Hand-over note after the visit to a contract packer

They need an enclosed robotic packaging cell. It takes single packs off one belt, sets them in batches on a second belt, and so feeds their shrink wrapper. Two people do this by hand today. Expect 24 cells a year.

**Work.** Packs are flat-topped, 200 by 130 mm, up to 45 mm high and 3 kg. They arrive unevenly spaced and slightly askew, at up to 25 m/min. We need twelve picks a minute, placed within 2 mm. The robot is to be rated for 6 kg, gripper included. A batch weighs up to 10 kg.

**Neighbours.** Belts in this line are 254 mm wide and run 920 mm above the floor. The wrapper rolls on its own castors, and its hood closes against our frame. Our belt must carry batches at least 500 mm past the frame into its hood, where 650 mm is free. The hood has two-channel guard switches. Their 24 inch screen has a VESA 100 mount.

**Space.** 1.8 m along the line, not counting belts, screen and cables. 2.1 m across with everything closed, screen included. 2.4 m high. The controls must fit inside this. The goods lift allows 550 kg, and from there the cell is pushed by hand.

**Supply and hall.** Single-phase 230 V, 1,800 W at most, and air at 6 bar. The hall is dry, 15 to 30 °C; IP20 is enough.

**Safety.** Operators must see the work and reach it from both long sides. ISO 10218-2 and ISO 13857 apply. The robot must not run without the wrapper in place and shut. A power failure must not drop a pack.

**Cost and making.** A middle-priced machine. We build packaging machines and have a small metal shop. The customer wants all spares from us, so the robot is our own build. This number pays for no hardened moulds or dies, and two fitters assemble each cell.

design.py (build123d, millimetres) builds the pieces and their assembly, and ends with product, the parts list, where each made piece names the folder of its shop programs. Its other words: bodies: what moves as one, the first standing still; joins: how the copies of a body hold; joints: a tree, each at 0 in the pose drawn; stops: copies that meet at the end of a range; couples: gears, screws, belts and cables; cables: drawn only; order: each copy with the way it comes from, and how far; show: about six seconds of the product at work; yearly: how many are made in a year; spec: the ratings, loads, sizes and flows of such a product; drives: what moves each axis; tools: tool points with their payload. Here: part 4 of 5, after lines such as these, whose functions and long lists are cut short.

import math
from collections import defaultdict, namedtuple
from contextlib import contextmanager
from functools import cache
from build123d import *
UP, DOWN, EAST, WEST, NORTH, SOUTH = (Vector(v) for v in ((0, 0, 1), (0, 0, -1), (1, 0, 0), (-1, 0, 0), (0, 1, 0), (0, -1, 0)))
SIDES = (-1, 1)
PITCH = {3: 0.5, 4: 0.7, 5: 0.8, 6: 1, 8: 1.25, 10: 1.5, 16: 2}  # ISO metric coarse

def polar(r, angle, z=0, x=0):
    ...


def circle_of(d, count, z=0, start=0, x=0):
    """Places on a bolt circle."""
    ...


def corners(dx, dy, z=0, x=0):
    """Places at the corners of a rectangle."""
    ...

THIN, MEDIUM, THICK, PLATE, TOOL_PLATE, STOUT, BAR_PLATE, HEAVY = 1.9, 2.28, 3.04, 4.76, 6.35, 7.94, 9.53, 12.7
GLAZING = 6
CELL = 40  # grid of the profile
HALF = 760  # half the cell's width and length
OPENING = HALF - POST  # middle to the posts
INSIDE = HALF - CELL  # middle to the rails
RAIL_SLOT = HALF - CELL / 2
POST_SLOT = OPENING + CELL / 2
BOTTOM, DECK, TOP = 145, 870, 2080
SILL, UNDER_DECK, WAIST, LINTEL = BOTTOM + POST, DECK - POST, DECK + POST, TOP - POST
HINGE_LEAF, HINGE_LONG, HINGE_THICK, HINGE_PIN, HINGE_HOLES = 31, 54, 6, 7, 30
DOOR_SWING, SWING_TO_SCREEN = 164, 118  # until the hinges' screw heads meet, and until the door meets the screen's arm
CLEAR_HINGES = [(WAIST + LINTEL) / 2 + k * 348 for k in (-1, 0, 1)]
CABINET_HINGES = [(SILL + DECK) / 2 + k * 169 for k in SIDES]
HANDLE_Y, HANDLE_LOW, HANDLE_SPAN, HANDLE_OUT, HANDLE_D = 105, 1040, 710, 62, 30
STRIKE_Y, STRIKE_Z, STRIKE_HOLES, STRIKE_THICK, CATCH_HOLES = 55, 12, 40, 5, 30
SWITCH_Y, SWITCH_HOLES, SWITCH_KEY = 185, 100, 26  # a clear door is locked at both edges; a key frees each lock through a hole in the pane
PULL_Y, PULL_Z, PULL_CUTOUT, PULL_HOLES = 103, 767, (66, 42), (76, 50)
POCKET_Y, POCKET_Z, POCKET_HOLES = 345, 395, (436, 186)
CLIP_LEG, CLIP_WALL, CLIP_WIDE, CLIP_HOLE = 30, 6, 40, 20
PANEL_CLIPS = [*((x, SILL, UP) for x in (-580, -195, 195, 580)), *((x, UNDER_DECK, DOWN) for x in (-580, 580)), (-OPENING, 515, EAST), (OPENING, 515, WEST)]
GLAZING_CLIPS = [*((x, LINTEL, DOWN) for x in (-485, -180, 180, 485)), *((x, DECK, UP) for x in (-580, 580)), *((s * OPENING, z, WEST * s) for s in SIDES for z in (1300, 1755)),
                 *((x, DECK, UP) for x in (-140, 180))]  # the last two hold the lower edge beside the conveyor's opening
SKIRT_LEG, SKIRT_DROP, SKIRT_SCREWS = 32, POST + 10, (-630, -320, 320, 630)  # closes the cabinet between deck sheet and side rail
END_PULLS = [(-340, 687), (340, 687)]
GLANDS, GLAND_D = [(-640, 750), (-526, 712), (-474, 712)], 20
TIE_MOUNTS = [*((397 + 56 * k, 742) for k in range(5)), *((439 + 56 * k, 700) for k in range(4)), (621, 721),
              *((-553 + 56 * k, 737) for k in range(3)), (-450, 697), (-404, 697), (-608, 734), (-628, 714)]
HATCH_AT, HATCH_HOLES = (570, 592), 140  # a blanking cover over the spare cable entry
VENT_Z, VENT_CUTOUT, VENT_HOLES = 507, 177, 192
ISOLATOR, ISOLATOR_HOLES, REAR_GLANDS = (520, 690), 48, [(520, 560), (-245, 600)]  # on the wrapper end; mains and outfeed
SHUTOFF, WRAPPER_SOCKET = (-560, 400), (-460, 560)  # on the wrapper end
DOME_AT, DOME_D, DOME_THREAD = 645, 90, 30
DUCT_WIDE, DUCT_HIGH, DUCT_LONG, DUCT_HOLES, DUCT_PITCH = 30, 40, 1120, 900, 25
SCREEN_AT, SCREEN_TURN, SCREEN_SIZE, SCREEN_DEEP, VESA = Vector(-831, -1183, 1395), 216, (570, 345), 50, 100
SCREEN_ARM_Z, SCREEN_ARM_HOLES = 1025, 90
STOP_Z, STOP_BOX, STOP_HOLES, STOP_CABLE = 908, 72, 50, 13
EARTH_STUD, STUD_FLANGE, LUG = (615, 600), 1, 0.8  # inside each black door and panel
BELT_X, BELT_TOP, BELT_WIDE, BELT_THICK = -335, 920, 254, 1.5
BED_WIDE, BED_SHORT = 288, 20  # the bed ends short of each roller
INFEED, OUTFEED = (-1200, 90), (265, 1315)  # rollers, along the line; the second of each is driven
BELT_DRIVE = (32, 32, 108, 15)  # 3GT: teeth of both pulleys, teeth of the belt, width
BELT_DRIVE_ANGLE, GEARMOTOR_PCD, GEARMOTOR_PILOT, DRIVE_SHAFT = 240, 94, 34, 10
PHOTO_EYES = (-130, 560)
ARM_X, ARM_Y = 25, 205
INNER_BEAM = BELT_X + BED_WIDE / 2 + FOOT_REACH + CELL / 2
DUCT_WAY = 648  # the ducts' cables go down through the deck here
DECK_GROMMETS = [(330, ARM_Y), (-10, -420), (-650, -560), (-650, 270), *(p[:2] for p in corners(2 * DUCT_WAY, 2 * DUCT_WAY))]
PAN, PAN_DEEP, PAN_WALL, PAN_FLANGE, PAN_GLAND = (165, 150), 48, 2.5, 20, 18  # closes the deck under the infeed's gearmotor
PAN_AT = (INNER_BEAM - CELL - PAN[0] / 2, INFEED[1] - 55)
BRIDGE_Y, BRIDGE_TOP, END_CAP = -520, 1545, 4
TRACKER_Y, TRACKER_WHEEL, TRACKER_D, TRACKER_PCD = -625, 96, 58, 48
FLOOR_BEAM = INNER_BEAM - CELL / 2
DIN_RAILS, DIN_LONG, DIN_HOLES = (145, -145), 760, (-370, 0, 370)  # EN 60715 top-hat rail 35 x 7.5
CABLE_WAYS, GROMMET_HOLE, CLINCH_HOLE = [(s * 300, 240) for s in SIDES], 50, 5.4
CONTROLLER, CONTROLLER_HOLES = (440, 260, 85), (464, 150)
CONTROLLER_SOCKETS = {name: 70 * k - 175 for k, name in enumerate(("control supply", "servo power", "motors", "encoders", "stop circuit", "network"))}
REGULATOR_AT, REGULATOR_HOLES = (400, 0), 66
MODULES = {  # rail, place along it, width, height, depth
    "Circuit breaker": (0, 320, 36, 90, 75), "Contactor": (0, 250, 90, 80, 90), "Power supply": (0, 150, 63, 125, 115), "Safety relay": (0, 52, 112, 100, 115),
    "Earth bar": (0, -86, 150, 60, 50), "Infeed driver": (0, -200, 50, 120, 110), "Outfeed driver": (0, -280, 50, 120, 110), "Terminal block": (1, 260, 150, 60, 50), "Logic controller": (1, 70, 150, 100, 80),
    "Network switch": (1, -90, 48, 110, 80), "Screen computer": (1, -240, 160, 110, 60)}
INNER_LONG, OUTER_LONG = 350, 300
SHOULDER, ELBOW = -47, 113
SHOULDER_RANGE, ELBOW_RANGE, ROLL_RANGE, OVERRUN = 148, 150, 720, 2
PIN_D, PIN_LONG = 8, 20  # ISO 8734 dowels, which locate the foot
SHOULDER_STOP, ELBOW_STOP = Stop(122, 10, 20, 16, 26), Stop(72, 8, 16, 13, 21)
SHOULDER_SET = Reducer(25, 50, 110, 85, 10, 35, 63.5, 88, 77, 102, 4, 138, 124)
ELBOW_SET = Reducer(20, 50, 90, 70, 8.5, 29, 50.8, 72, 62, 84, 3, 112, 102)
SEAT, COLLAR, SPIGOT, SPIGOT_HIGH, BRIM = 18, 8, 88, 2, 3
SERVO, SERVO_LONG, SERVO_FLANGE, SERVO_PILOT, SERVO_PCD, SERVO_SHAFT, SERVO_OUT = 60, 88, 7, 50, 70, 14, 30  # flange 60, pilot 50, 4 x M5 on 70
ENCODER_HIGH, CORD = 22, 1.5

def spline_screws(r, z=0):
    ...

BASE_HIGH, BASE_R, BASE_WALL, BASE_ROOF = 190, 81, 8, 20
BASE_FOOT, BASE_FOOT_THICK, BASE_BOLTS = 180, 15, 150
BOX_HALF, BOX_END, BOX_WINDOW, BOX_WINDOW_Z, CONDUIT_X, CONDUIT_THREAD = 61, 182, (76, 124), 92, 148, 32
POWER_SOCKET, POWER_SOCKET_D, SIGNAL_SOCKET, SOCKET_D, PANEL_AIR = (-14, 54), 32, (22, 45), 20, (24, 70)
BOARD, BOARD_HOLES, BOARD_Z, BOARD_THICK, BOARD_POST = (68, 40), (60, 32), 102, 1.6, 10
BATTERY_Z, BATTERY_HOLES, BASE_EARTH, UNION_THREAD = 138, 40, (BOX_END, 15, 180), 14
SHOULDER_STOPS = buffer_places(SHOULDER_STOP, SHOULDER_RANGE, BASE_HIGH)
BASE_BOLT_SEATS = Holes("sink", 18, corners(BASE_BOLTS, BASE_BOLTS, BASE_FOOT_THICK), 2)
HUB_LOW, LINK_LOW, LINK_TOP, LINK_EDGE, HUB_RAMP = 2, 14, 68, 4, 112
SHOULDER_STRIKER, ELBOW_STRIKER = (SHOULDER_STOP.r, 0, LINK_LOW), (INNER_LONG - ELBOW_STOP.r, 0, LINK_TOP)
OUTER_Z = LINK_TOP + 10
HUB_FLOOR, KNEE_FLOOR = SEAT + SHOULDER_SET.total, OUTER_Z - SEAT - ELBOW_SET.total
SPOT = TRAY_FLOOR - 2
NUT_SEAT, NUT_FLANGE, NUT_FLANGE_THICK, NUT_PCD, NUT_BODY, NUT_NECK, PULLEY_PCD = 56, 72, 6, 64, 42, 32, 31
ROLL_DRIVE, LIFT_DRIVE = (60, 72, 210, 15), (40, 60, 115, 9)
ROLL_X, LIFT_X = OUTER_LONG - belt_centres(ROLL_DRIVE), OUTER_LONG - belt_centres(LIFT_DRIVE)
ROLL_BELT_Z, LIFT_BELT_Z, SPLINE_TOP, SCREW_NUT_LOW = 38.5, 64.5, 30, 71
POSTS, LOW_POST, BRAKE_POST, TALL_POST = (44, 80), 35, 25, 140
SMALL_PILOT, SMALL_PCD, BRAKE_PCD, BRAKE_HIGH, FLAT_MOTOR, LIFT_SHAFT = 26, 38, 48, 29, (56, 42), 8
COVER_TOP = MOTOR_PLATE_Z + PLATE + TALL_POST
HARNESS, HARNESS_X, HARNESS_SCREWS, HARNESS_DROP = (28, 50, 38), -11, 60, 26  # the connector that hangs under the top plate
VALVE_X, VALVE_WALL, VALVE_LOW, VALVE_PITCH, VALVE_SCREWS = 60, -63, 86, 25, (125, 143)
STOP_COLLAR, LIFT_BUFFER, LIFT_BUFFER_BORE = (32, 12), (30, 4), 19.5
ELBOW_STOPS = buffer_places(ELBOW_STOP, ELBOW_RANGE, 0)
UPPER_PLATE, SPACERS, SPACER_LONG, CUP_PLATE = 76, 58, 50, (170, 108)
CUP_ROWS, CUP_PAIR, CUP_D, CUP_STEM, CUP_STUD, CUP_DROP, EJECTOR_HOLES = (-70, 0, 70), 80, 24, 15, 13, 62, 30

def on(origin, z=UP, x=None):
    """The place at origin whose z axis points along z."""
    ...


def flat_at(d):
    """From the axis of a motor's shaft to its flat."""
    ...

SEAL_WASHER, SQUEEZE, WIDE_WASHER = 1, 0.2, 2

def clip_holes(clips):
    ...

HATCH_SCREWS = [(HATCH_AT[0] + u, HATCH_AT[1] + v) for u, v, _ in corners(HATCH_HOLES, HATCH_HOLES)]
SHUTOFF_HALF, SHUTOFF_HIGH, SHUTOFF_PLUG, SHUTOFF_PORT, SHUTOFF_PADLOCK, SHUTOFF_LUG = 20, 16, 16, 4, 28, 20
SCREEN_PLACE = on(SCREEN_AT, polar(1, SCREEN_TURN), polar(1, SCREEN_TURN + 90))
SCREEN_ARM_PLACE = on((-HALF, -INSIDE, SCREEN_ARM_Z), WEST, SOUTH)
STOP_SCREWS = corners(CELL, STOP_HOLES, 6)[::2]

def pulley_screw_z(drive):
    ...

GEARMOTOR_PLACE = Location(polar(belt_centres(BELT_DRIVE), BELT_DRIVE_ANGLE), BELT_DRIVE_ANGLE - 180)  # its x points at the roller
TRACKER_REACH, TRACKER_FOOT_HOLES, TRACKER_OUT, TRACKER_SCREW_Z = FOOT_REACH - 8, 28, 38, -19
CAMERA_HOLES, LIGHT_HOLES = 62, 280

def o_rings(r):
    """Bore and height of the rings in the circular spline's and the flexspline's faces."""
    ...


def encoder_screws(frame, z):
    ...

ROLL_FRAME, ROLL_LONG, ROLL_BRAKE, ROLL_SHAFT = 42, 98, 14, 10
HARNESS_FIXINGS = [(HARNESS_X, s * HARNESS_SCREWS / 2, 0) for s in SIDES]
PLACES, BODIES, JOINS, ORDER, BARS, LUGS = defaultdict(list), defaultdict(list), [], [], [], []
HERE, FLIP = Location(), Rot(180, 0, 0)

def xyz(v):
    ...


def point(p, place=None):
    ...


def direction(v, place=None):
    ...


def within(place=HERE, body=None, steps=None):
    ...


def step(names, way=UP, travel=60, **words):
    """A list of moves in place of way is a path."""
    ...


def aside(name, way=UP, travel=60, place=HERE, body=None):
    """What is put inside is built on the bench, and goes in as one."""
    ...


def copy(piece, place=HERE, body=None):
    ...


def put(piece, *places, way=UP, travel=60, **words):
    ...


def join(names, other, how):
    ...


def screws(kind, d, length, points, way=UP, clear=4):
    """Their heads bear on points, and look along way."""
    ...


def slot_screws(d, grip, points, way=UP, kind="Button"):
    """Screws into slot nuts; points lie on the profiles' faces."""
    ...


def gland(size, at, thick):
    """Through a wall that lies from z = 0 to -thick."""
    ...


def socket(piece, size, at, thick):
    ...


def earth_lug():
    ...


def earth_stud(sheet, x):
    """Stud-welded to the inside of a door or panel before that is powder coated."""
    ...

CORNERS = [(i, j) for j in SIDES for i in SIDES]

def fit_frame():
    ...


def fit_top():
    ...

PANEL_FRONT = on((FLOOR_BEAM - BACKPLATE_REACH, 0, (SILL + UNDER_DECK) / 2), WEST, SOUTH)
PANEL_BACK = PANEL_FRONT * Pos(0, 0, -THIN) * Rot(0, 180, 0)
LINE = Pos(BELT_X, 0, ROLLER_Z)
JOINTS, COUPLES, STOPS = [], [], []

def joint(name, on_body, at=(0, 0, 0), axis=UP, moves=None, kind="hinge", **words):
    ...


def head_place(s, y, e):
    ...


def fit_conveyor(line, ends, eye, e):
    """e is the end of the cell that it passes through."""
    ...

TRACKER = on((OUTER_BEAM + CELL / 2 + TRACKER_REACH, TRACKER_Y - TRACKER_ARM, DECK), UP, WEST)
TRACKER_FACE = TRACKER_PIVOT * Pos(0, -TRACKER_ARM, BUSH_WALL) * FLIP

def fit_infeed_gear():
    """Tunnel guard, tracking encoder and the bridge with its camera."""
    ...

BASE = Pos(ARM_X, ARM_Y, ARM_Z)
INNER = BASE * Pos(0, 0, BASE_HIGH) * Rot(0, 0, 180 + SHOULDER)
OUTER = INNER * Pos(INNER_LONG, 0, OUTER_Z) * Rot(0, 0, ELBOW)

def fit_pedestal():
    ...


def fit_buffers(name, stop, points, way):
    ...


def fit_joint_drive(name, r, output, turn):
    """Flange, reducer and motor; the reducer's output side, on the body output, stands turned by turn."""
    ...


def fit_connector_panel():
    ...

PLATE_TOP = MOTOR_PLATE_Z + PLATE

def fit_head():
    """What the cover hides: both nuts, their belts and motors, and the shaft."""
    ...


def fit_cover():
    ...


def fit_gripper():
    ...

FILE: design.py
def fit_arm():
    """Every screw of the arm is set with threadlocker, and the grease plugs with sealant."""
    with aside("Arm", UP, 400):
        with within(BASE):
            put("Base")
            fit_buffers("Shoulder buffer", SHOULDER_STOP, SHOULDER_STOPS, UP)
            fit_connector_panel()
            with within(on(BASE_EARTH, EAST, NORTH)):
                earth_lug()
                screws("Button", 6, 8, [(0, 0, LUG)])
            with within(Pos(0, 0, BASE_HIGH)):
                put(f"Gland M{CONDUIT_THREAD}", Pos(CONDUIT_X, 0, 0))
                with aside("Shoulder drive", UP, 130):
                    shoulder = fit_joint_drive("shoulder", SHOULDER_SET, "inner link", 180 + SHOULDER)
                screws("Cap", 5, 18, circle_of(SHOULDER_SET.collar_pcd, 8, COLLAR, 22.5))
                joint("shoulder", "frame", (0, 0, HUB_FLOOR), moves="inner link", range=[-SHOULDER_RANGE - SHOULDER, SHOULDER_RANGE - SHOULDER])
                joint("shoulder rotor", "frame")
        with within(INNER, "inner link"):
            with aside("Inner link", UP, 80):
                put("Inner link")
                screws("Cap", SHOULDER_STOP.screw, SHOULDER_STOP.long, [SHOULDER_STRIKER], DOWN)
                screws("Cap", ELBOW_STOP.screw, ELBOW_STOP.long, [ELBOW_STRIKER])
                screws("Set", 8, 10, [(0, 0, LINK_TOP)])
                screws("Set", 8, 10, [(INNER_LONG, 0, LINK_LOW)], DOWN)
            screws("Cap", 4, 25, circle_of(SHOULDER_SET.outer_pcd, 12, LINK_TOP - 5, 15))
        with within(OUTER, "outer link"):
            with aside("Elbow drive", DOWN, 80, FLIP):
                elbow = fit_joint_drive("elbow", ELBOW_SET, "inner link", ELBOW)
            joint("elbow", "inner link", (0, 0, KNEE_FLOOR - OUTER_Z), moves="outer link", range=[-ELBOW_RANGE - ELBOW, ELBOW_RANGE - ELBOW])
            joint("elbow rotor", "outer link", axis=DOWN)
        with within(INNER, "inner link"):
            screws("Cap", 3, 30, circle_of(ELBOW_SET.outer_pcd, 12, LINK_LOW + 5, 15, INNER_LONG), DOWN)
        with within(OUTER, "outer link"):
            with aside("Outer link", UP, 130):
                put("Outer link")
                fit_buffers("Elbow buffer", ELBOW_STOP, ELBOW_STOPS, DOWN)
            screws("Cap", 5, 22, circle_of(ELBOW_SET.collar_pcd, 8, SPOT, 22.5))
            roll, lift = fit_head()
            fit_cover()
        fit_gripper()
    with within(BASE):
        for p in corners(BASE_BOLTS, BASE_BOLTS, BASE_FOOT_THICK - BASE_BOLT_SEATS.depth):
            screws("Cap", 10, 25, [p])
    return {"shoulder": shoulder, "elbow": elbow, "lift": lift, "roll": roll}


# ---- Panels, doors and controls; z = 0 is the frame's outer face, and y the height
def face_of(outward):
    return on(outward * HALF, outward, UP.cross(outward))


def sheet_place(hand, thick):
    return Pos(0, 0, -thick) if hand > 0 else Rot(0, 180, 0)


def fit_pull(x, z):
    put("Pull", Pos(x, z))
    screws("Button", 3, 6, [(x + u, z + v, 3) for u, v, _ in corners(*PULL_HOLES)])


def fit_clips(clips, hand, thick):
    for x, z, way in clips:
        with within(on((hand * x, z, -thick), (hand * way.X, way.Z), DOWN)):
            put("Panel clip" if thick == THICK else "Glazing clip", travel=20 if thick == THICK else 80)
            slot_screws(6, CLIP_WALL, [(CELL / 2 - thick, 0, 0)])


def fit_shutoff(x, z):
    with within(on((x, z, SHUTOFF_HALF), NORTH, UP)):
        valve = step([copy("Shutoff body"), copy("Shutoff plug", body="shutoff")], EAST)
        joint("shutoff", "frame", axis=DOWN, range=[0, 90], holds_by="hand")
    put(f"Gland nut M{GLAND_D}", Pos(x, z, -THICK) * FLIP, way=DOWN, travel=20)
    STOPS.extend({"joint": "shutoff", "at": end, "between": valve[::-1]} for end in (0, 90))


def fit_end(j):
    hand = -j
    with within(face_of(NORTH * j)):
        fit_clips(PANEL_CLIPS, hand, THICK)
        with aside("End panel", UP, 90):
            panel = put("Screen end panel" if j < 0 else "Wrapper end panel", sheet_place(hand, THICK))[0]
            earth_stud(panel, -hand * EARTH_STUD[0])
            for x, z in END_PULLS:
                fit_pull(x, z)
            gland(GLAND_D, [(hand * x, z) for x, z in (GLANDS if j < 0 else REAR_GLANDS)], THICK)
            put("Filter fan", Pos(0, VENT_Z), travel=80)  # it blows in at the screen end, and out at the other
            screws("Button", 4, 12, [(u, VENT_Z + v, -THICK) for u, v, _ in corners(VENT_HOLES, VENT_HOLES)], DOWN)
            if j < 0:
                put("Tie mount", *[Pos(x, z, -THICK) * FLIP for x, z in TIE_MOUNTS], way=DOWN)
                screws("Button", 4, 10, TIE_MOUNTS)
                join(put("Clinch nut", *[Pos(x, z, -THICK) * FLIP for x, z in HATCH_SCREWS], way=DOWN), panel, "press")
                put("Blanking cover", Pos(*HATCH_AT))
                screws("Button", 4, 8, [(x, z, THIN) for x, z in HATCH_SCREWS])
            else:
                socket("Socket", SOCKET_D, (hand * WRAPPER_SOCKET[0], WRAPPER_SOCKET[1]), THICK)
                fit_shutoff(hand * SHUTOFF[0], SHUTOFF[1])
                put("Isolator", Pos(hand * ISOLATOR[0], ISOLATOR[1]), travel=80)
                screws("Button", 4, 8, [(hand * ISOLATOR[0] + u, ISOLATOR[1] + v, -THICK) for u, v, _ in corners(ISOLATOR_HOLES, ISOLATOR_HOLES)], DOWN)
        screws("Button", 5, 12, [(hand * x, z) for x, z in clip_holes(PANEL_CLIPS)])
        fit_clips(GLAZING_CLIPS, hand, GLAZING)
        put("End glazing", sheet_place(hand, GLAZING), way=[UP * 10, NORTH * 200, UP * 100])
        screws("Button", 5, 12, [(hand * x, z) for x, z in clip_holes(GLAZING_CLIPS)])


def fit_door(name, piece, hand, low, high, thick, hinges):
    pins = [Pos(hand * OPENING, z) * Rot(0, 0, 90 + 90 * hand) for z in hinges]
    bolts = [(hand * (OPENING - CELL / 2), z + s * HINGE_HOLES / 2) for z in hinges for s in SIDES]
    with aside("Door", UP, 100, body=name):
        leaf = put(piece, sheet_place(hand, thick))[0]
        if piece != "Clear door":
            earth_stud(leaf, hand * EARTH_STUD[0])
        for pin in pins:
            step([copy("Hinge post leaf", pin, "frame"), copy("Hinge door leaf", pin)])
        screws("Button", 6, 22 if piece == "Clear door" else 20, [(x, z, HINGE_THICK) for x, z in bolts])
        put("Lock nut", *[Pos(x, z, -thick) * FLIP for x, z in bolts], way=DOWN)
        plates = [(plate, hand * y, z) for plate, y in [("Strike", STRIKE_Y)] + [("Switch actuator", SWITCH_Y)] * (piece == "Clear door") for z in (low + STRIKE_Z, high - STRIKE_Z)]
        step([copy(plate, Pos(x, z, -thick) * FLIP) for plate, x, z in plates], DOWN)
        screws("Button", 4, 10 if piece == "Clear door" else 8, [(x + s * STRIKE_HOLES / 2, z) for _, x, z in plates for s in SIDES])
        if piece == "Clear door":
            put("Handle", Pos(hand * HANDLE_Y, HANDLE_LOW + HANDLE_SPAN / 2))
            feet = [(hand * HANDLE_Y, HANDLE_LOW + k * HANDLE_SPAN, -thick - WIDE_WASHER) for k in (0, 1)]
            put("Wide washer", *[Pos(p) for p in feet], way=DOWN)
            screws("Button", 8, 20, feet, DOWN)
        else:
            fit_pull(hand * PULL_Y, PULL_Z)
        if piece == "Pocket door":
            put("Document pocket", Pos(POCKET_Y, POCKET_Z, -thick) * Rot(0, 180, 0), way=DOWN)
            screws("Button", 4, 8, [(POCKET_Y + u, POCKET_Z + v) for u, v, _ in corners(*POCKET_HOLES)])
    slot_screws(6, HINGE_THICK, [(hand * POST_SLOT, z) for _, z in bolts])
    # It is swung by hand and stays where it is left; shut, two magnets of 20 N hold it, and a clear door's two locks while the cell runs
    joint(name, "frame", (hand * OPENING, hinges[0], HINGE_PIN), NORTH * hand, range=[0, SWING_TO_SCREEN if name == "front right clear door" else DOOR_SWING], holds_by="hand")


def fit_side(i):
    with within(face_of(EAST * i)):
        with within(on((0, DECK, -CELL - THIN), SOUTH, UP)):
            put("Deck skirt", way=EAST)
            slot_screws(6, THIN, [(CELL / 2 + THIN, y, 0) for y in SKIRT_SCREWS])
        for level, low, high, thick, hinges in (("cabinet", SILL, DECK, THICK, CABINET_HINGES), ("clear", WAIST, LINTEL, GLAZING, CLEAR_HINGES)):
            for z, s in ((low, 1), (high, -1)):
                skirt = THIN * (z == DECK)
                with within(on((0, z, -thick - STRIKE_THICK), NORTH * s, EAST * s)):
                    put("Catch", Pos(0, 0, skirt), travel=30)
                    slot_screws(6, 6 + skirt, [(k * CATCH_HOLES / 2, CELL / 2 - thick - STRIKE_THICK, 0) for k in SIDES])
            for hand in SIDES:
                if level == "clear":
                    for z, s in ((low, 1), (high, -1)):
                        with within(on((hand * SWITCH_Y, z, -CELL / 2), NORTH * s, EAST * s)):
                            put("Door switch", travel=30)
                            slot_screws(6, 6, [(k * SWITCH_HOLES / 2, 0, 0) for k in SIDES])
                piece = "Clear door" if level == "clear" else "Pocket door" if (i, hand) == (-1, 1) else "Cabinet door"
                fit_door(f"{'front' if i < 0 else 'back'} {'left' if hand < 0 else 'right'} {level} door", piece, hand, low, high, thick, hinges)


STOP_PLACE = on((-HALF, -INSIDE, STOP_Z), WEST, SOUTH)


def fit_controls():
    with within(STOP_PLACE):
        put("Stop box")
        slot_screws(6, 6, [p[:2] for p in STOP_SCREWS])
        step([copy("Stop lid"), copy("Stop button")])
    join(put("Tie mount", on((-INSIDE, -HALF, STOP_Z), SOUTH, EAST), way=SOUTH), "Post-1", "glue")  # by its adhesive back
    with within(SCREEN_ARM_PLACE):
        put("Screen arm plate")
        slot_screws(6, 6, corners(CELL, SCREEN_ARM_HOLES))
        put("Screen arm", way=NORTH, travel=35)
    with within(SCREEN_PLACE):
        step([copy("Screen case"), copy("Screen glass")])
        screws("Button", 4, 12, corners(VESA, VESA, -SCREEN_DEEP - 4), DOWN)


fit_frame()
MOTORS = {"infeed": fit_conveyor("Infeed", INFEED, PHOTO_EYES[0], -1), "outfeed": fit_conveyor("Outfeed", OUTFEED, PHOTO_EYES[1], 1)}
fit_infeed_gear()
fit_pedestal()
MOTORS.update(fit_arm())
fit_top()
for side in SIDES:
    fit_end(side)
    fit_side(side)
fit_controls()


def copies(piece, shape):
    return [place * shape for place in PLACES[piece]]


# ======== The pieces ========

def folder_of(name):
    return name.lower().replace(" ", "_").replace("-", "_")


def made(material, finish, *names, **words):
    return {name: {"folder": folder_of(name), "material": material, "finish": finish, **words} for name in names}


def unit(bought, parts):
    """parts: name -> finish, material, grams and threads."""
    return {name: {"bought": bought, "finish": finish, "material": material, "grams": grams, **({"threads": sum(threads, [])} if threads else {})} for name, (finish, material, grams, *threads) in parts.items()}


def thread(male, d, points, way, long, pitch=None):
    return [{"male": male, "d": d, "pitch": pitch or PITCH[d], "from": xyz(Vector(p)), "to": xyz(Vector(p) + way * long)} for p in points]


def tapped(d, points, way, long, pitch=None):
    return thread(False, d, points, way, long, pitch)


def stud(d, z, long, pitch=None):
    return thread(True, d, [(0, 0, z)], DOWN, long, pitch)


ORIGIN = [(0, 0, 0)]
ALU, SHEET_ALU, STEEL, STAINLESS, PROFILE, CAST = "aluminium 6061-T6", "aluminium 5052-H32", "steel DC01", "stainless steel 304", "aluminium 6063-T6", "aluminium A356"
SILVER, YELLOW, BLACK, BLACK_PAINT, GREY, ZINC = "#c9ccd6 anodised aluminium", "#f2d40e paint", "black plastic", "#0c0c0e paint", "#b9bcc0 plastic", "zinc steel"


def reducer_parts(title, r, grams, torque):
    low, top = SEAT + r.thick, SEAT + r.total - BRIM
    share = lambda part: round(grams * part)
    return {**unit(f"strain wave reducer, hat type with crossed roller bearing, size {r.size}, {r.ratio} to 1, {torque}", {
        f"{title} circular spline": ("steel", "ductile iron", share(0.17)), f"{title} flexspline": ("steel", "alloy steel 42CrMo4", share(0.15)), f"{title} wave generator": ("steel", "steel", share(0.16)),
        f"{title} bearing inner": ("steel", "bearing steel 100Cr6", share(0.27), tapped(r.screw, spline_screws(r, low), UP, top - 3.5 - low)),
        f"{title} bearing outer": ("blackened steel", "bearing steel 100Cr6", share(0.25), tapped(r.screw, circle_of(r.outer_pcd, 12, top, 15), DOWN, top - low - 1.5))}),
        **{f"{title} {face} O-ring": {"bought": f"ORING {d}x{CORD}"} for face, (d, _) in zip(("spline", "brim"), o_rings(r))}}


def pulley_part(name, drive, shaft, grams):
    return unit(f"timing pulley 3GT, {drive[0]} teeth, for a {drive[3]} mm belt, bore {shaft} with a flat", {name: ("aluminium", "aluminium", grams, tapped(4, [(flat_at(shaft), 0, pulley_screw_z(drive))], EAST, shaft / 2 + 4 - flat_at(shaft)))})


def belt_part(name, drive):
    return unit(f"timing belt {3 * drive[2]}-3GT-{drive[3]}", {name: ("black rubber", "rubber", round(drive[2] * drive[3] / 130))})


def post_part(name, long):
    return unit(f"hexagon standoff M5 x {long}, male and female, steel", {name: (ZINC, "steel", round(0.42 * long), stud(5, 0, 10), tapped(5, [(0, 0, long)], DOWN, 12))})


def gland_parts(size, what, grams):
    return {**unit(f"{what} M{size} x 1.5", {f"Gland M{size}": (BLACK, "PA6", grams, stud(size, 0, 10, 1.5))}),
            **unit(f"lock nut M{size} x 1.5 for glands", {f"Gland nut M{size}": ("nickel", "brass", size // 2 - 2, tapped(size, ORIGIN, UP, 5, 1.5))})}


MODULE_NAMES = {
    "Circuit breaker": ("circuit breaker, two poles, 230 V 16 A, finger-safe terminals", 230), "Contactor": ("pair of safety contactors 230 V 18 A, coils 24 V, finger-safe terminals", 720), "Power supply": ("power supply 230 V to 24 V 10 A for the top-hat rail, finger-safe terminals", 1000),
    "Safety relay": ("safety relay 24 V, six two-channel inputs, monitored reset, stop request, direct and delayed outputs, release of guard locks after 1 s", 520),
    "Infeed driver": ("servo driver 230 V 120 W, finger-safe terminals", 600), "Outfeed driver": ("servo driver 230 V 120 W, finger-safe terminals", 600),
    "Earth bar": ("earth terminals, 18 ways, bonded to the rail", 260), "Terminal block": ("terminal blocks 24 V, 18 ways, each outlet with a 2 A fuse", 300), "Logic controller": ("logic controller 24 V, 32 inputs and 32 outputs", 550), "Network switch": ("Ethernet switch 24 V, 5 ports", 250),
    "Screen computer": ("fanless computer 24 V 30 W for the top-hat rail", 1100)}
SCREW_STANDARDS = {"Cap": "ISO4762", "Button": "ISO7380", "Set": "ISO4026", "Countersunk": "ISO10642", "Hexagon": "ISO4017"}

PIECES = {
    **made(PROFILE, SILVER, "Post", "Plain rail", "Waist rail", "Cross beam", "Deck beam", "Bridge leg", "Bridge beam", "Infeed bed", "Outfeed bed"),
    **made("mild steel S235", ZINC, "Foot plate", "Jack block", "Tracker arm"), **made("galvanised steel DX51D", ZINC, "Floor sheet", "Backplate"), **made(SHEET_ALU, BLACK_PAINT, "Deck sheet", "Deck skirt", "Blanking cover"),
    **made(SHEET_ALU, BLACK_PAINT, "Cabinet door", "Pocket door", "Screen end panel", "Wrapper end panel"), **made("PC", "clear", "Clear door", "End glazing", "Roof panel"), **made("PET", "clear", "Tunnel guard"),
    **made(PROFILE, "aluminium", "Panel clip", "Glazing clip"), **made(STAINLESS, "stainless steel", "Conveyor foot", "Left gusset", "Right gusset", "Side guide", "Tracker bracket"),
    **made(ALU, "aluminium", "Head plate", "Float plate", "Drive plate", "Roller"), **made("steel C45", "blackened steel", "Idler journal", "Drive journal"), **made("PA12", BLACK, "Belt guard", "Motor pan"),
    **made("mild steel S235", "#26282c paint", "Subplate"), **made("mild steel S235", "#55585e paint", "Pedestal foot", "Pedestal column", "Pedestal top"),
    **made(CAST, BLACK_PAINT, "Base"), **made(CAST, YELLOW, "Inner link", "Outer link"), **made("ABS", "#f2d40e plastic", "Cover"), **made(ALU, YELLOW, "Nose cap"),
    **made("aluminium 7075-T6", "aluminium", "Shoulder flange", "Elbow flange", "Nut plate"), **made("steel C45", "blackened steel", "Stop collar"),
    **made("mild steel S235", ZINC, "Tension plate", "Brake plate"), **made("mild steel S235", BLACK_PAINT, "Top plate", "Valve bracket"), **made(STEEL, BLACK_PAINT, "Connector panel"),
    **made(ALU, "#0c0c0e anodised aluminium", "Gripper hub", "Hub plate", "Cup plate"), **made("FR4", "green", "Junction board"),
    **{name: {"bought": f"{SCREW_STANDARDS[kind]} {size}", **({"finish": ZINC} if kind == "Button" and size < "M6" else {})} for name in PLACES for kind, _, size in [name.partition(" screw ")] if kind in SCREW_STANDARDS},
    "Foot lock nut": {"bought": "ISO4035 M16"}, "Cup nut": {"bought": "ISO4035 M10"}, "Clinch nut": {"bought": "CLINCH M4"}, "Pivot nut": {"bought": "ISO7040 M6"},
    **unit("cone-point set screw ISO 4027 M5 x 10", {"Cone screw M5x10": ("blackened steel", "steel", 1.1, stud(5, 0, 8))}),
    **unit("shoulder screw 8 x 10, M6, ISO 7379, 12.9", {"Shoulder screw": ("blackened steel", "steel", 11.1, stud(6, -2.6, 8.4))}),
    **unit("flanged composite bush 8 x 10 x 9.5, flange 15", {"Tracker bush": ("tin-plated steel", "mild steel strip with sintered bronze and PTFE lining", 2.75)}),
    "Circlip": {"bought": "shaft circlip DIN 471 20 x 1.2, groove 19 x 1.3", "finish": "blackened spring steel", "material": "spring steel", "grams": 1.3, "flexible": True},
    **{k: v for name, sizes, grams in (("Shoulder buffer", (SHOULDER_STOP.head, SHOULDER_STOP.buffer, SHOULDER_STOP.screw), 4), ("Elbow buffer", (ELBOW_STOP.head, ELBOW_STOP.buffer, ELBOW_STOP.screw), 2), ("Lift buffer", (LIFT_BUFFER_BORE, *LIFT_BUFFER), 2))
       for k, v in unit("rubber ring {} x {} x {}, 90 Shore A".format(*sizes), {name: ("black rubber", "rubber NBR", grams)}).items()},
    **unit("self-adhesive foam washer 4.5 x 10 x 2", {"Cover pad": ("black rubber", "foam", 0.03)}),
    **unit("end cap 40 x 80 for slotted profile", {"End cap": (BLACK, "PA6", 14)}),
    **unit("flanged lock nut M6 with nylon insert, DIN 6926", {"Lock nut": (ZINC, "steel", 3.6, tapped(6, ORIGIN, UP, 9.1))}),
    **unit(f"hardened dowel pin {PIN_D} m6 x {PIN_LONG}, steel, ISO 8734", {"Dowel": ("steel", "bearing steel 100Cr6", 8)}),
    **unit("weld stud M6 x 12, ISO 13918 PT, AlMg3", {"Earth stud": ("aluminium", SHEET_ALU, 1, stud(6, 12, 10.5))}), **unit("crimp ring terminal M6, 1.5-2.5 mm2", {"Earth lug": ("tin", "copper", 1.2)}),
    "Bearing outer ring": {"bought": "BEARING 6901"}, "Bearing inner ring": {"bought": "BEARING 6901"},
    **{k: v for d, grams in ((6, 13.8), (8, 12.6)) for k, v in unit(f"T-slot nut for profile, slot 8, M{d}, with ball and teeth that pierce the anodising, steel", {f"Slot nut M{d}": (ZINC, "steel", grams, tapped(d, [(0, 0, 1.2)], DOWN, 7.6))}).items()},
    **unit("corner bracket 40 x 80 for slotted profile, die-cast", {"Corner bracket": ("aluminium", "aluminium", 100)}),
    **unit("levelling foot M16, pad 90", {"Levelling foot": ("stainless steel", "steel", 700, stud(16, BOTTOM + 35, BOTTOM - 9))}),
    **unit("swivel castor 75 mm, 200 kg", {"Castor fork": (ZINC, "steel", 380), "Castor wheel": ("black rubber", "PA6", 140)}),
    **unit("sealing washer M4, captive on its screw", {"Sealing washer": ("black rubber", "rubber NBR", 0.1)}),
    **unit("wide washer ISO 7093 M8", {"Wide washer": ("blackened steel", "steel", 6)}),
    **unit("rubber grommet for a 50 mm hole", {"Grommet": ("black rubber", "rubber", 6)}),
    **unit("door hinge 62 x 54", {"Hinge post leaf": (BLACK_PAINT, "zinc", 75), "Hinge door leaf": (BLACK_PAINT, "zinc", 60)}),
    **unit("tube handle 710 mm", {"Handle": (BLACK, "aluminium", 560, tapped(8, [(0, s * HANDLE_SPAN / 2, 0) for s in SIDES], UP, 16))}),
    **unit("strike plate for a magnetic catch", {"Strike": (ZINC, "steel", 27, tapped(4, [(s * STRIKE_HOLES / 2, 0, 0) for s in SIDES], UP, STRIKE_THICK))}),
    **unit("double magnetic catch, 2 x 20 N", {"Catch": (BLACK, "PA6", 110)}),
    **unit("coded safety switch with guard lock, 24 V 4 W, two channels, locked by spring and freed by power or key, 1000 N", {"Door switch": ("#c8201c plastic", "PBT-GF30", 200)}),
    **unit("coded actuator with a tongue, for a safety switch with guard lock", {"Switch actuator": ("stainless steel", STAINLESS, 34, tapped(4, [(s * STRIKE_HOLES / 2, 0, 0) for s in SIDES], UP, STRIKE_THICK))}),
    **unit("recessed pull 88 x 62", {"Pull": ("#1c1c20 plastic", "PA6", 28)}),
    **unit("document pocket A3", {"Document pocket": (GREY, "PS", 420, tapped(4, corners(*POCKET_HOLES), UP, 6))}),
    **unit("filter fan 24 V 5 W with a louvred hood", {"Filter fan": ("#e4e6ec plastic", "ABS", 900, tapped(4, corners(VENT_HOLES, VENT_HOLES), UP, 10))}),
    **unit("cable tie mount", {"Tie mount": (BLACK, "PA6", 2, tapped(4, ORIGIN, UP, 7))}),
    **unit("main switch 230 V 25 A, two poles, lockable, finger-safe terminals", {"Isolator": ("#c8201c plastic", "PA6", 180, tapped(4, corners(ISOLATOR_HOLES, ISOLATOR_HOLES), UP, 6))}),
    **unit("LED dome light 24 V 2 W, 90 mm", {"Dome base": ("#1d6b2c plastic", "PC", 150, stud(DOME_THREAD, 0, 20, 1.5)), "Dome lens": ("#eaffea plastic", "PC", 60)}),
    **unit("panel nut M30 x 1.5", {"Dome nut": (BLACK, "PA6", 4, tapped(DOME_THREAD, ORIGIN, UP, 6, 1.5))}),
    **unit("slotted cable duct 30 x 40 with its lid", {"Duct": ("white plastic", "PVC", 230), "Duct lid": ("white plastic", "PVC", 80)}),
    **unit("touch screen 24 inch, 24 V 25 W, VESA 100", {"Screen case": (BLACK, "ABS", 4200, tapped(4, corners(VESA, VESA, -SCREEN_DEEP), UP, 10)), "Screen glass": ("#b9d4f2 paint", "glass", 1200)}),
    **unit("monitor arm, wall mounted, 10 kg", {"Screen arm plate": (BLACK_PAINT, "aluminium", 400), "Screen arm": (BLACK_PAINT, "aluminium", 1700)}),
    **unit("emergency stop button in its box with a cord grip, 24 V, two normally closed contacts", {"Stop box": (BLACK, "PC", 90), "Stop lid": ("#f2c60e plastic", "PC", 60), "Stop button": ("#d2201c plastic", "PA6", 60)}),
    **unit("top-hat rail 35 x 7.5, EN 60715", {"Top-hat rail": (ZINC, "steel", 270)}),
    **{k: v for name, (bought, grams) in MODULE_NAMES.items() for k, v in unit(bought, {name: (GREY, "PC-ABS V0", grams)}).items()},
    **unit("four-axis arm controller with servo amplifiers, 230 V 1200 W, separate control supply, safe stop and safe zones, dynamic braking, finger-safe sockets", {"Arm controller": ("#3a3c40 paint", "steel", 9000)}),
    **unit("air filter and regulator G1/4, 6 bar", {"Filter regulator": (GREY, "aluminium", 350)}),
    **unit("3/2 hand valve for 6 mm tube, exhausting, lockable, panel mounted, 10 bar", {
        "Shutoff body": ("aluminium", "aluminium", 120, thread(True, GLAND_D, [(-SHUTOFF_HALF, 0, 0)], WEST, 14, 1.5)), "Shutoff plug": ("#c8201c plastic", "acetal (POM)", 15)}),
    **unit("polyurethane conveyor belt, 254 wide, spliced endless, long", {"Infeed belt": ("#2f6488 plastic", "TPU", 1150)}),
    **unit("polyurethane conveyor belt, 254 wide, spliced endless, short", {"Outfeed belt": ("#2f6488 plastic", "TPU", 980)}),
    **unit("geared servo motor 230 V 120 W, 10 to 1", {"Gearmotor case": ("#3a3c40 paint", "aluminium", 1900, tapped(6, circle_of(GEARMOTOR_PCD, 4, 0, 45), DOWN, 12)), "Gearmotor shaft": ("steel", "steel", 80)}),
    **pulley_part("Conveyor pulley", BELT_DRIVE, DRIVE_SHAFT, 34), **belt_part("Conveyor drive belt", BELT_DRIVE),
    **unit("photoelectric sensor 24 V with its bracket", {"Photo eye": (BLACK, "PBT-GF30", 25)}),
    **unit("incremental encoder 24 V, 58 mm, shaft 10", {"Tracker body": ("#c8201c paint", "aluminium", 330, tapped(4, circle_of(TRACKER_PCD, 3), UP, 9)), "Tracker shaft": ("steel", "steel", 50)}),
    **unit("measuring wheel 96 mm, knurled", {"Tracker wheel": ("aluminium", "aluminium", 150, tapped(4, [(5, 0, TRACKER_SCREW_Z)], EAST, 4))}),
    **unit("smart camera 24 V 5 W with lens", {"Camera": (BLACK_PAINT, "aluminium", 260)}), **unit("LED bar light 24 V 10 W", {"Light bar": (BLACK_PAINT, "aluminium", 380)}),
    **gland_parts(12, "cable gland", 5), **gland_parts(GLAND_D, "cable gland", 11), **gland_parts(CONDUIT_THREAD, "swivelling conduit fitting", 45),
    **unit("keyed circular signal socket M20 with its plug, 17 poles", {"Socket": ("nickel", "zinc", 70, stud(SOCKET_D, 0, 14, 1.5))}),
    **unit("keyed circular power socket M32 with its plug, 20 poles, 250 V 13 A", {"Power socket": ("nickel", "zinc", 170, stud(POWER_SOCKET_D, 0, 14, 1.5))}),
    **unit("keyed connector on its frame with a latching plug, 12 power poles 250 V 10 A and 24 signal poles", {"Head connector": (GREY, "PBT-GF30", 60, tapped(4, HARNESS_FIXINGS, DOWN, 10))}),
    **unit("push-in bulkhead union M14 x 1, tube 6", {"Air union": ("nickel", "brass", 24, stud(UNION_THREAD, 0, 18, 1))}), **unit("panel nut M14 x 1", {"Union nut": ("nickel", "brass", 3, tapped(UNION_THREAD, ORIGIN, UP, 4, 1))}),
    **unit("hexagon spacer M3 x 10", {"Board spacer": ("nickel", "brass", 2, tapped(3, ORIGIN, UP, BOARD_POST))}),
    **unit("encoder battery 6 V, four alkaline AA cells in their box", {"Battery box": (BLACK, "ABS", 115, tapped(3, [(s * BATTERY_HOLES / 2, 0, 0) for s in SIDES], UP, 6))}),
    **reducer_parts("Shoulder", SHOULDER_SET, 1300, "high torque, 51 N m, peak 127"), **reducer_parts("Elbow", ELBOW_SET, 720, "high torque, 33 N m, peak 73"), **unit("lip seal 14 x 26 x 7", {"Lip seal": ("black rubber", "rubber NBR", 4)}),
    **unit("AC servomotor 200 V 400 W, 1.27 N m, 6000 rpm, 60 mm flange", {"Servo stator": (BLACK_PAINT, "steel", 950, tapped(3, encoder_screws(SERVO, -SERVO_LONG), UP, 8)), "Servo rotor": ("steel", "steel", 400, tapped(5, [(0, 0, SERVO_OUT)], DOWN, 12))}),
    **unit("absolute encoder 5 V for a 60 mm servomotor", {"Servo encoder": ("#c8201c plastic", "PBT-GF30", 80)}), **unit("absolute encoder 5 V for a 40 mm servomotor", {"Roll encoder": ("#c8201c plastic", "PBT-GF30", 45)}),
    **unit("AC servomotor 200 V 100 W with a planetary head, 10 to 1, and a spring-applied brake 24 V 6 W, 0.32 N m", {
        "Roll motor case": (BLACK_PAINT, "steel", 760, tapped(4, circle_of(SMALL_PCD, 4, 0, 45), DOWN, 8)), "Roll motor output": ("steel", "steel", 90),
        "Roll brake": ("blackened steel", "steel", 110, tapped(3, encoder_screws(ROLL_FRAME, -ROLL_BRAKE), UP, 8))}),
    **unit("flat brushless servomotor 48 V 200 W, 0.55 N m, with absolute encoder", {"Lift stator": (BLACK_PAINT, "steel", 520, tapped(4, circle_of(SMALL_PCD, 4, 0, 45), DOWN, 8)), "Lift rotor": ("steel", "steel", 140)}),
    **unit("spring-applied brake 24 V 7 W, 1 N m", {"Brake body": ("blackened steel", "steel", 340), "Brake disc": ("steel", "steel", 40)}),
    **unit("ball screw spline 20 mm, lead 40, hollow, with two rotary nuts", {
        "Shaft": ("steel", "hardened shaft steel", 500), "Spline nut": ("steel", "bearing steel 100Cr6", 400, tapped(3, circle_of(PULLEY_PCD, 6, SPLINE_TOP), DOWN, 8)), "Spline nut bearing": ("steel", "bearing steel 100Cr6", 170),
        "Screw nut": ("steel", "bearing steel 100Cr6", 360, tapped(3, circle_of(PULLEY_PCD, 6, SCREW_NUT_LOW), UP, 8)), "Screw nut bearing": ("steel", "bearing steel 100Cr6", 190)}),
    **pulley_part("Roll pulley", ROLL_DRIVE, ROLL_SHAFT, 120), **pulley_part("Lift pulley", LIFT_DRIVE, LIFT_SHAFT, 40), **belt_part("Roll belt", ROLL_DRIVE), **belt_part("Lift belt", LIFT_DRIVE),
    **unit("timing pulley 3GT, 72 teeth, bored for a rotary nut", {"Spline nut pulley": ("aluminium", "aluminium", 130)}), **unit("timing pulley 3GT, 60 teeth, bored for a rotary nut", {"Screw nut pulley": ("aluminium", "aluminium", 55)}),
    **post_part("Low post", LOW_POST), **post_part("Brake post", BRAKE_POST), **post_part("Tall post", TALL_POST),
    **unit("manifold of three 3/2 solenoid valves 24 V 1 W, normally open", {"Valve manifold": (BLACK_PAINT, "aluminium", 380, tapped(4, [(0, 0, z - VALVE_LOW) for z in VALVE_SCREWS], SOUTH, 10)), "Valve coils": (GREY, "PBT-GF30", 150)}),
    **unit("hexagon spacer M5 x 50", {"Gripper spacer": (BLACK_PAINT, "aluminium", 5, tapped(5, ORIGIN, UP, SPACER_LONG))}),
    **unit("vacuum ejector with two suction ports", {"Ejector": (BLACK, "PBT-GF30", 18, tapped(4, [(0, s * EJECTOR_HOLES / 2, 0) for s in SIDES], UP, 8))}),
    **unit("bellows suction cup 24 mm on a stem M10", {"Cup stem": (BLACK_PAINT, "aluminium", 11, stud(10, CUP_STUD, CUP_STUD)), "Suction cup": ("#c9e020 plastic", "silicone", 6)}),
}



def laid(points, r, place=HERE, body="frame"):
    """Straight runs between points, with each corner rounded by r."""
    points = [Vector(p) for p in points]
    runs = [b - a for a, b in zip(points, points[1:])]
    marks = [(points[0], runs[0])]
    for k, (corner, a, b) in enumerate(zip(points[1:], runs, runs[1:])):
        cut = min(r * math.tan(math.radians(a.get_angle(b)) / 2), a.length * (0.48 if k else 0.95), b.length * (0.48 if k < len(runs) - 2 else 0.95))
        marks += [(corner - a.normalized() * cut, a), (corner + b.normalized() * cut, b)]
    return [[body, point(p, place), direction(v.normalized(), place)] for p, v in marks + [(points[-1], runs[-1])]]


def hung(*points):
    """A free curve through points of the frame."""
    points = [Vector(p) for p in points]
    return [["frame", xyz(p), xyz((b - a).normalized())] for a, p, b in zip(points[:1] + points, points, points[1:] + points[-1:])]


def cable(d, *parts, finish="black rubber"):
    return {"d": d, "finish": finish, "through": sum(parts, [])}


def wire(d, *points, **words):
    return cable(d, laid(points, 4 * d), **words)


def terminal(name, row, k=0, x=-300):
    """The way from a plane x in front of the backplate into terminal k of a module's upper (1) or lower (-1) row."""
    rail, along, wide, high, deep = MODULES[name]
    count = max(2, wide // 16)
    end = (PANEL_FRONT * Pos(along + (k - (count - 1) / 2) * wide / count, DIN_RAILS[rail] + row * (high / 2 - 8), 0.7 * deep)).position
    return [Vector(x, end.Y, end.Z), end]


def link(a, b, x, finish="#2a4fb0 plastic"):
    return wire(4, *terminal(*a, x=x)[::-1], *terminal(*b, x=x), finish=finish)


def controller_socket(name, z):
    """Down from the height z into a socket of the arm controller."""
    end = (PANEL_BACK * Pos(CONTROLLER_SOCKETS[name], CONTROLLER[1] / 2 + 14, 42)).position
    return [Vector(end.X, end.Y, z), end]


def way_through(s, k):
    """Place k in the backplate's cable way on side s, from its back to its front."""
    (u, v, _), (y, z) = polar(14, 60 * k), CABLE_WAYS[s > 0]
    return [(x, y + u, PANEL_FRONT.position.Z + z + v) for x in (-60, -290 - 12 * k)]


def down_duct(i, j, k, slot=21.5):
    """In at a slot of the duct at corner i, j, and down through a grommet into the cabinet."""
    x, y, middle = i * (OPENING - 16 - 6 * k), j * POST_SLOT, (DECK + LINTEL) / 2
    top, low, way = middle + slot * DUCT_PITCH, middle - 21.5 * DUCT_PITCH, (i * (DUCT_WAY + 10 - 6 * k), j * DUCT_WAY)
    return [(x, y - j * 45, top), (x, y, top), (x, y, low), (x, way[1], low), (*way, UNDER_DECK + 30), (*way, 735 - 8 * k)]


def to_front(start, s, k, module):
    """From a place in the cabinet to a module's terminal, round the backplate's edge if the place lies behind it."""
    end = terminal(*module, x=-330 - 9 * k)
    return ([(end[0].X, s * 560, start[2])] if start[0] > FLOOR_BEAM else []) + end


RED, BLUE, ORANGE, GREEN, EARTH = "#d81e1e plastic", "#3a78d8 plastic", "#e07818 plastic", "#2c8a3c plastic", "#8cc020 plastic"
FRONT, GROMMET = PANEL_FRONT.position, [Vector(x, y, UNDER_DECK) for x, y in DECK_GROMMETS]
PLUGS = [(BASE * Pos(BOX_END + THIN + 48, y, z)).position for y, z in (POWER_SOCKET, SIGNAL_SOCKET)]
BASE_AIR = (BASE * Pos(BOX_END + THIN + 6, *PANEL_AIR)).position
REGULATOR = (PANEL_FRONT * Pos(*REGULATOR_AT, 41)).position
GEARMOTORS = [(LINE * head_place(1, ends[1], 1) * GEARMOTOR_PLACE * Pos(0, 0, -104)).position for ends in (INFEED, OUTFEED)]

def cabinet_cables():
    (mains_x, mains_z), (belt_x, belt_z), (air_x, air_z), (link_x, link_z) = *REAR_GLANDS, SHUTOFF, WRAPPER_SOCKET
    yield wire(10, (mains_x, 1150, 5), (mains_x, 880, 5), (mains_x, 880, mains_z), (mains_x, HALF - 50, mains_z), (mains_x, HALF - 50, ISOLATOR[1] - 20))
    yield wire(8, (mains_x, HALF - 60, ISOLATOR[1] + 10), (mains_x, -300, ISOLATOR[1] + 10), (60, -300, 747), *way_through(-1, 0), *terminal("Circuit breaker", 1, 0, -290))
    yield link(("Circuit breaker", -1, 0), ("Contactor", -1, 0), -270, "#6b3a1e plastic")
    yield link(("Circuit breaker", -1, 1), ("Power supply", -1, 0), -290, "#6b3a1e plastic")
    yield link(("Contactor", 1, 1), ("Infeed driver", 1, 0), -310, "#6b3a1e plastic")
    yield link(("Contactor", 1, 2), ("Outfeed driver", 1, 0), -330, "#6b3a1e plastic")
    yield link(("Safety relay", -1, 0), ("Contactor", -1, 4), -310)
    yield link(("Power supply", -1, 2), ("Terminal block", 1, 0), -290)
    for k, name in enumerate(("Logic controller", "Network switch", "Screen computer")):
        yield link(("Terminal block", -1, k), (name, -1, 0), -250 - 15 * k)
    yield link(("Terminal block", 1, 1), ("Safety relay", -1, 1), -330)
    for k, name in enumerate(("Infeed driver", "Outfeed driver", "Network switch")):
        yield link(("Logic controller", 1, k), (name, -1 if k < 2 else 1, 0), -285 - 15 * k)
    yield link(("Screen computer", 1, 4), ("Network switch", 1, 2), -260)
    yield link(("Logic controller", 1, 7), ("Safety relay", -1, 2), -270)  # reset
    for name, s, k, module in (("control supply", -1, 4, ("Circuit breaker", -1, 1)), ("servo power", -1, 2, ("Contactor", 1, 4)), ("stop circuit", 1, 3, ("Safety relay", 1, 0)), ("network", 1, 4, ("Network switch", 1, 1))):
        way = way_through(s, k)
        yield wire(6, *controller_socket(name, way[0][2] - 10)[::-1], (-20, way[0][1], way[0][2]), way[1], *terminal(*module, x=way[1][0]))
    for k, (name, d, finish) in enumerate((("motors", 14, ORANGE), ("encoders", 9, GREEN))):
        hole, plug = GROMMET[0] + NORTH * (16 * k - 8), PLUGS[k]
        yield wire(d, *controller_socket(name, 730 - 20 * k)[::-1], (hole.X, hole.Y, 730 - 20 * k), (hole.X, hole.Y, 900), (hole.X, plug.Y, plug.Z), plug, finish=finish)
    yield wire(7, (link_x, 1100, 3.5), (link_x, 870, 3.5), (link_x, 870, link_z), (link_x, HALF + 48, link_z))
    yield wire(5, (link_x, HALF - 14, link_z), (link_x, 600, link_z), *terminal("Safety relay", 1, 2, link_x - 10))
    yield wire(6, (air_x, 1100, 3), (air_x, 870, 3), (air_x, 870, air_z), (air_x, HALF + 2 * SHUTOFF_HALF + 3, air_z), finish=BLUE)
    yield wire(6, (air_x, HALF - 3, air_z), (air_x, 715, air_z), (air_x, 680, air_z - 60), (air_x, -540, air_z - 60), (REGULATOR.X, -540, REGULATOR.Z), REGULATOR + SOUTH * 22, finish=BLUE)
    yield wire(6, REGULATOR + NORTH * 22, REGULATOR + NORTH * 60, (-260, REGULATOR.Y + 60, 480), (-260, -500, 440), (343, -500, 440), (343, ARM_Y, 440), (343, ARM_Y, 900), (360, BASE_AIR.Y, BASE_AIR.Z), BASE_AIR, finish=BLUE)
    pan = (PAN_AT[1], UNDER_DECK - THIN - PAN_GLAND)
    yield wire(8, *terminal("Infeed driver", 1, 2, -390)[::-1], (-390, *pan), (GEARMOTORS[0].X, *pan))
    yield wire(8, *terminal("Outfeed driver", -1, 2, -320)[::-1], (belt_x, 560, belt_z - 70), (belt_x, 675, belt_z - 70), (belt_x, 710, belt_z), (belt_x, 1100, belt_z), (-360, GEARMOTORS[1].Y, GEARMOTORS[1].Z), GEARMOTORS[1])
    for j in SIDES:
        end = terminal("Terminal block", 1, 6 + j, -350 - 10 * j)
        yield wire(4, (-62, j * (HALF - 44), VENT_Z), (-120, j * (HALF - 44), VENT_Z), (end[0].X, j * 560, 450), *end)


def earth_wires():
    """The mains' earth core, and one wire to each lug; a door's wire hangs in a loop past its hinges."""
    yield wire(4, (ISOLATOR[0], HALF - 60, ISOLATOR[1]), (ISOLATOR[0], 300, ISOLATOR[1]), (60, 300, 735), *way_through(1, 5), *terminal("Earth bar", 1, 0, -350), finish=EARTH)
    for k, (body, lug) in enumerate(LUGS):
        tail, end = laid([(20, 0, 2.6), (45, 0, 2.6)], 0, lug, body), terminal("Earth bar", -1, k, -480 - 6 * k)
        last, s = Vector(tail[-1][1]), math.copysign(1, lug.position.Y)
        if last.Z > DECK:
            run = [last + NORTH * 5, last + NORTH * 30, (GROMMET[0].X - 13, ARM_Y, 950), (GROMMET[0].X - 13, ARM_Y, 420), (300, 560, 420)]
        else:
            run = [(0.93 * last.X, 0.93 * last.Y, last.Z - 130), (0.85 * last.X, s * 560, 420)]
        yield cable(4, tail, laid([*run, (end[0].X, s * 560, 400), *end], 16), finish=EARTH)


def sensor_cables():
    eyes = [(LINE * Pos(-BED_WIDE / 2 - 14, y, 32)).position for y in PHOTO_EYES]
    for k, (eye, hole) in enumerate(zip(eyes, (GROMMET[3] + SOUTH * 6, GROMMET[3] + NORTH * 6))):
        yield wire(4, eye, (hole.X, eye.Y, eye.Z), (hole.X, hole.Y, 900), (hole.X, hole.Y, 700), *terminal("Logic controller", 1, 3 + k, -370 - 9 * k))
    plug = (TRACKER * TRACKER_FACE * Pos(78, 0, 54)).position
    slack = Vector(GROMMET[2].X, GROMMET[2].Y, plug.Z + 90)
    yield cable(5, laid([plug, plug + UP * 15], 0, body="tracker arm"), laid([(slack + Vector(plug.X, plug.Y, slack.Z)) / 2, slack, GROMMET[2] + DOWN * 90, *terminal("Logic controller", 1, 5, -390)], 50))
    under = BRIDGE_TOP - CELL
    for k, (start, finish) in enumerate((((BELT_X + 21, BRIDGE_Y + CELL, under - 36), "black rubber"), ((BELT_X + LIGHT_HOLES / 2 - 10, BRIDGE_Y, under - 16), RED))):
        hole, x = GROMMET[1] + NORTH * (6 - 12 * k), INNER_BEAM - CELL - 12 - 8 * k
        end = terminal(*(("Network switch", -1, 1), ("Logic controller", 1, 6))[k], x=-400 - 9 * k)
        yield wire(5, start, (x, start[1], start[2]), (x, start[1], 1330), (x, -455 - 10 * k, 1200), (x, -455 - 10 * k, 1010), (hole.X, hole.Y, 960), hole + DOWN * 100, (hole.X, -520, 600 - 9 * k), (end[0].X, -520, 600 - 9 * k), *end, finish=finish)
    supply, duct = Vector(BELT_X, BRIDGE_Y + CELL + 18, under - 36), down_duct(-1, -1, 2, 12.5)
    yield cable(4, hung(supply, supply + NORTH * 20, (-258, -400, 1540), (-326, -410, 1678), (-523, -580, 1752), duct[0])[:-1], laid([*duct, *to_front(duct[-1], -1, 8, ("Terminal block", -1, 4))], 16))
    for n, (i, j) in enumerate(CORNERS):
        dome, switch = down_duct(i, j, 0), down_duct(i, j, 1)
        yield wire(4, (i * DOME_AT, j * DOME_AT, TOP - 2), (i * DOME_AT, j * DOME_AT, TOP - 50), (dome[0][0], j * 610, dome[0][2]), *dome[1:], *to_front(dome[-1], j, n, ("Logic controller", -1, 2 + n)))
        start = Vector(i * (RAIL_SLOT - 18), j * SWITCH_Y, LINTEL - 14)
        yield wire(4, start, start + WEST * i * 30, (switch[0][0], j * 560, switch[0][2]), *switch[1:], *to_front(switch[-1], j, n + 4, ("Safety relay", -1, 3 + n)))
        lower, way = Vector(start.X, start.Y, WAIST + 14), (i * DUCT_WAY, j * (DUCT_WAY - 12))  # the door's lower switch
        yield wire(4, lower, lower + WEST * i * 32, (i * 690, way[1], lower.Z), (*way, lower.Z), (*way, 711), *to_front((*way, 711), j, n + 9, ("Safety relay", 1, 3 + n)))


def panel_cables():
    """The loops from the screen and the stop button, each through a gland of the end panel."""
    def from_screen(u):
        return [(SCREEN_PLACE * Pos(u, v, -30)).position for v in (-150, -200)]

    def inward(gland_at, shift, module, x):
        u, z = gland_at[0] + shift, gland_at[1]
        return laid([(u, -HALF - 28, z), (u, -715, z), (u, -680, z - 50), (u, -600, z - 50), *terminal(*module, x=x)], 25)

    yield cable(6, hung(*from_screen(-105), (-791, -1027, 1002), (-640, -920, 730)), inward(GLANDS[1], 0, ("Screen computer", 1, 0), -430))
    yield cable(5, hung(*from_screen(50), (-783, -1170, 992), (-759, -1075, 745), (-680, -910, 715)), inward(GLANDS[0], 2.8, ("Screen computer", 1, 2), -440))
    yield cable(6, hung(*from_screen(105), (-715, -1205, 860), (-700, -1115, 690), (-560, -900, 690)), inward(GLANDS[2], 0, ("Terminal block", 1, 8), -450))
    box = (STOP_PLACE * Pos(0, -STOP_BOX / 2, STOP_CABLE)).position
    yield cable(5, hung((STOP_PLACE * Pos(0, -6, 30)).position, box + UP * 12, box, box + DOWN * 40, (-771, -730, 725), (-759, -782, 652), (-712, -825, 637), (-650, -865, 690)), inward(GLANDS[0], -2.8, ("Safety relay", 1, 1), -460), finish="#3c7a66 plastic")


CONDUIT_FOOT, CONDUIT_HEAD = BASE * Pos(CONDUIT_X, 0, BASE_HIGH), OUTER * Pos(0, 0, COVER_TOP + THICK)


CONDUIT_ARCH = [((-63, -78, 146), (0.65, 0.52, 0.55)), ((12, -17, 207), (0.69, 0.55, 0.47)), ((92, 47, 258), (0.7, 0.55, 0.46)), ((150, 98, 314), (0.56, 0.39, 0.73)), ((275, 71, 426), (0.77, -0.64, 0.12)), ((330, 20, 401), (0.51, -0.52, -0.7))]
IN_CONDUIT = {"motors": (9, -2, 4.5, ORANGE), "encoders": (6, -4.5, -3.5, GREEN), "coils": (5, 0.5, -7, "black rubber"), "battery": (2, -8, 1, "black rubber"), "air": (6, 6.3, 0, BLUE)}  # diameter, place and colour


def base_cables():
    inner, board = BOX_END + THIN - 14, BOX_END - BOARD_POST - BOARD_THICK - 7
    (py, pz), (sy, sz) = POWER_SOCKET, SIGNAL_SOCKET
    motor, encoder = (SERVO / 2 + 9, 0, BASE_HIGH - 67), (SERVO / 2 + 5, 0, BASE_HIGH - SERVO_LONG - 11)
    yield cable(6, laid([(inner, py - 8, pz - 7), (90, py - 8, pz - 7), (90, 0, motor[2]), motor], 20, BASE), finish=ORANGE)
    yield cable(4, laid([(inner, sy, sz - 5), (80, sy, sz - 5), (80, 0, encoder[2]), encoder], 16, BASE), finish=GREEN)
    yield cable(5, laid([(inner, py - 9, pz + 4), (140, py - 9, pz + 4), (140, -9, BOARD_Z - 12), (board, -9, BOARD_Z - 12)], 15, BASE))
    for y, finish in ((11.5, RED), (14.5, "black rubber")):
        yield cable(2, laid([(BOX_END - 32, y, BATTERY_Z), (138, y, BATTERY_Z), (138, y, BOARD_Z - 12), (board, y, BOARD_Z - 12)], 10, BASE), finish=finish)
    yield cable(2, laid([(board, 15, BOARD_Z + 12), (100, 15, BOARD_Z + 12), (80, 5, encoder[2]), (encoder[0], 5, encoder[2])], 10, BASE))
    starts = {"motors": [(inner, py + 3, pz + 4), (116, py + 3, pz + 4), (116, py + 3, 116)], "encoders": [(inner, sy, sz + 4), (110, sy, sz + 4), (110, 10, 116)],
              "coils": [(board, -9, BOARD_Z + 12), (134, -9, BOARD_Z + 12), (134, 10, 142)], "battery": [(board, 13, BOARD_Z + 12), (124, 13, BOARD_Z + 12), (122, 0, 140)],
              "air": [(BOX_END - 7, *PANEL_AIR), (140, *PANEL_AIR), (140, 20, 140)]}
    for name, (d, x, y, finish) in IN_CONDUIT.items():
        yield cable(d, laid([*starts[name], (CONDUIT_X + x, -y, 168), (CONDUIT_X + x, -y, BASE_HIGH + 10)], 3 * d, BASE), finish=finish)


def head_leads():
    """From the connector's plug to each motor, encoder and brake, with slack to lift the top plate and unplug it."""
    front, back, z = HARNESS_X + HARNESS[0] / 2, HARNESS_X - HARNESS[0] / 2, COVER_TOP - HARNESS_DROP - HARNESS[2] + 9
    power, brake, encoder = (PLATE_TOP + ROLL_LONG + h for h in (-19, ROLL_BRAKE / 2, ROLL_BRAKE + 11))
    leads = [(6, ORANGE, [(back, 12, z), (-48, 12, z), (-24, 44, 128), (36, 40, 122), (58, 0, 112), (58, 0, 67), (SERVO / 2 + 9, 0, 67)]),  # elbow motor
             (4, GREEN, [(back, -12, z), (-46, -12, z), (-24, -44, 128), (26, -40, 122), (50, 0, 122), (50, 0, 99), (SERVO / 2 + 5, 0, 99)]),  # its encoder
             (6, ORANGE, [(front, 20, z - 4), (25, 20, z - 4), (52, 28, 106), (134, 28, 106), (134, 0, power), (ROLL_X + 28, 0, power)]),  # roll motor
             (3, "black rubber", [(front, 14, z + 5), (38, 14, z + 5), (56, 28, 146), (122, 28, 146), (122, 0, brake), (ROLL_X + 25, 0, brake)]),  # its brake
             (4, GREEN, [(front, 6, z), (34, 6, z), (56, 28, 154), (128, 28, 154), (128, 0, encoder), (ROLL_X + 26, 0, encoder)]),  # its encoder
             (7, ORANGE, [(front, -19, z - 4), (25, -19, z - 4), (52, -28, 106), (140, -28, 106), (140, -5, 65), (140, -5, 30), (LIFT_X - 36, -5, 30)]),  # lift motor
             (4, GREEN, [(front, -10, z + 2), (32, -10, z + 2), (56, -28, 124), (151, -28, 124), (151, 5, 75), (151, 5, 30), (LIFT_X - 36, 5, 30)]),  # its encoder
             (3, "black rubber", [(front, -3, z + 5), (36, -3, z + 5), (56, -28, 134), (140, -28, 134), (160, 0, 105), (LIFT_X - 28, 0, 105)])]  # its brake
    return [cable(d, laid(points, 3 * d, OUTER, "outer link"), finish=finish) for d, finish, points in leads]
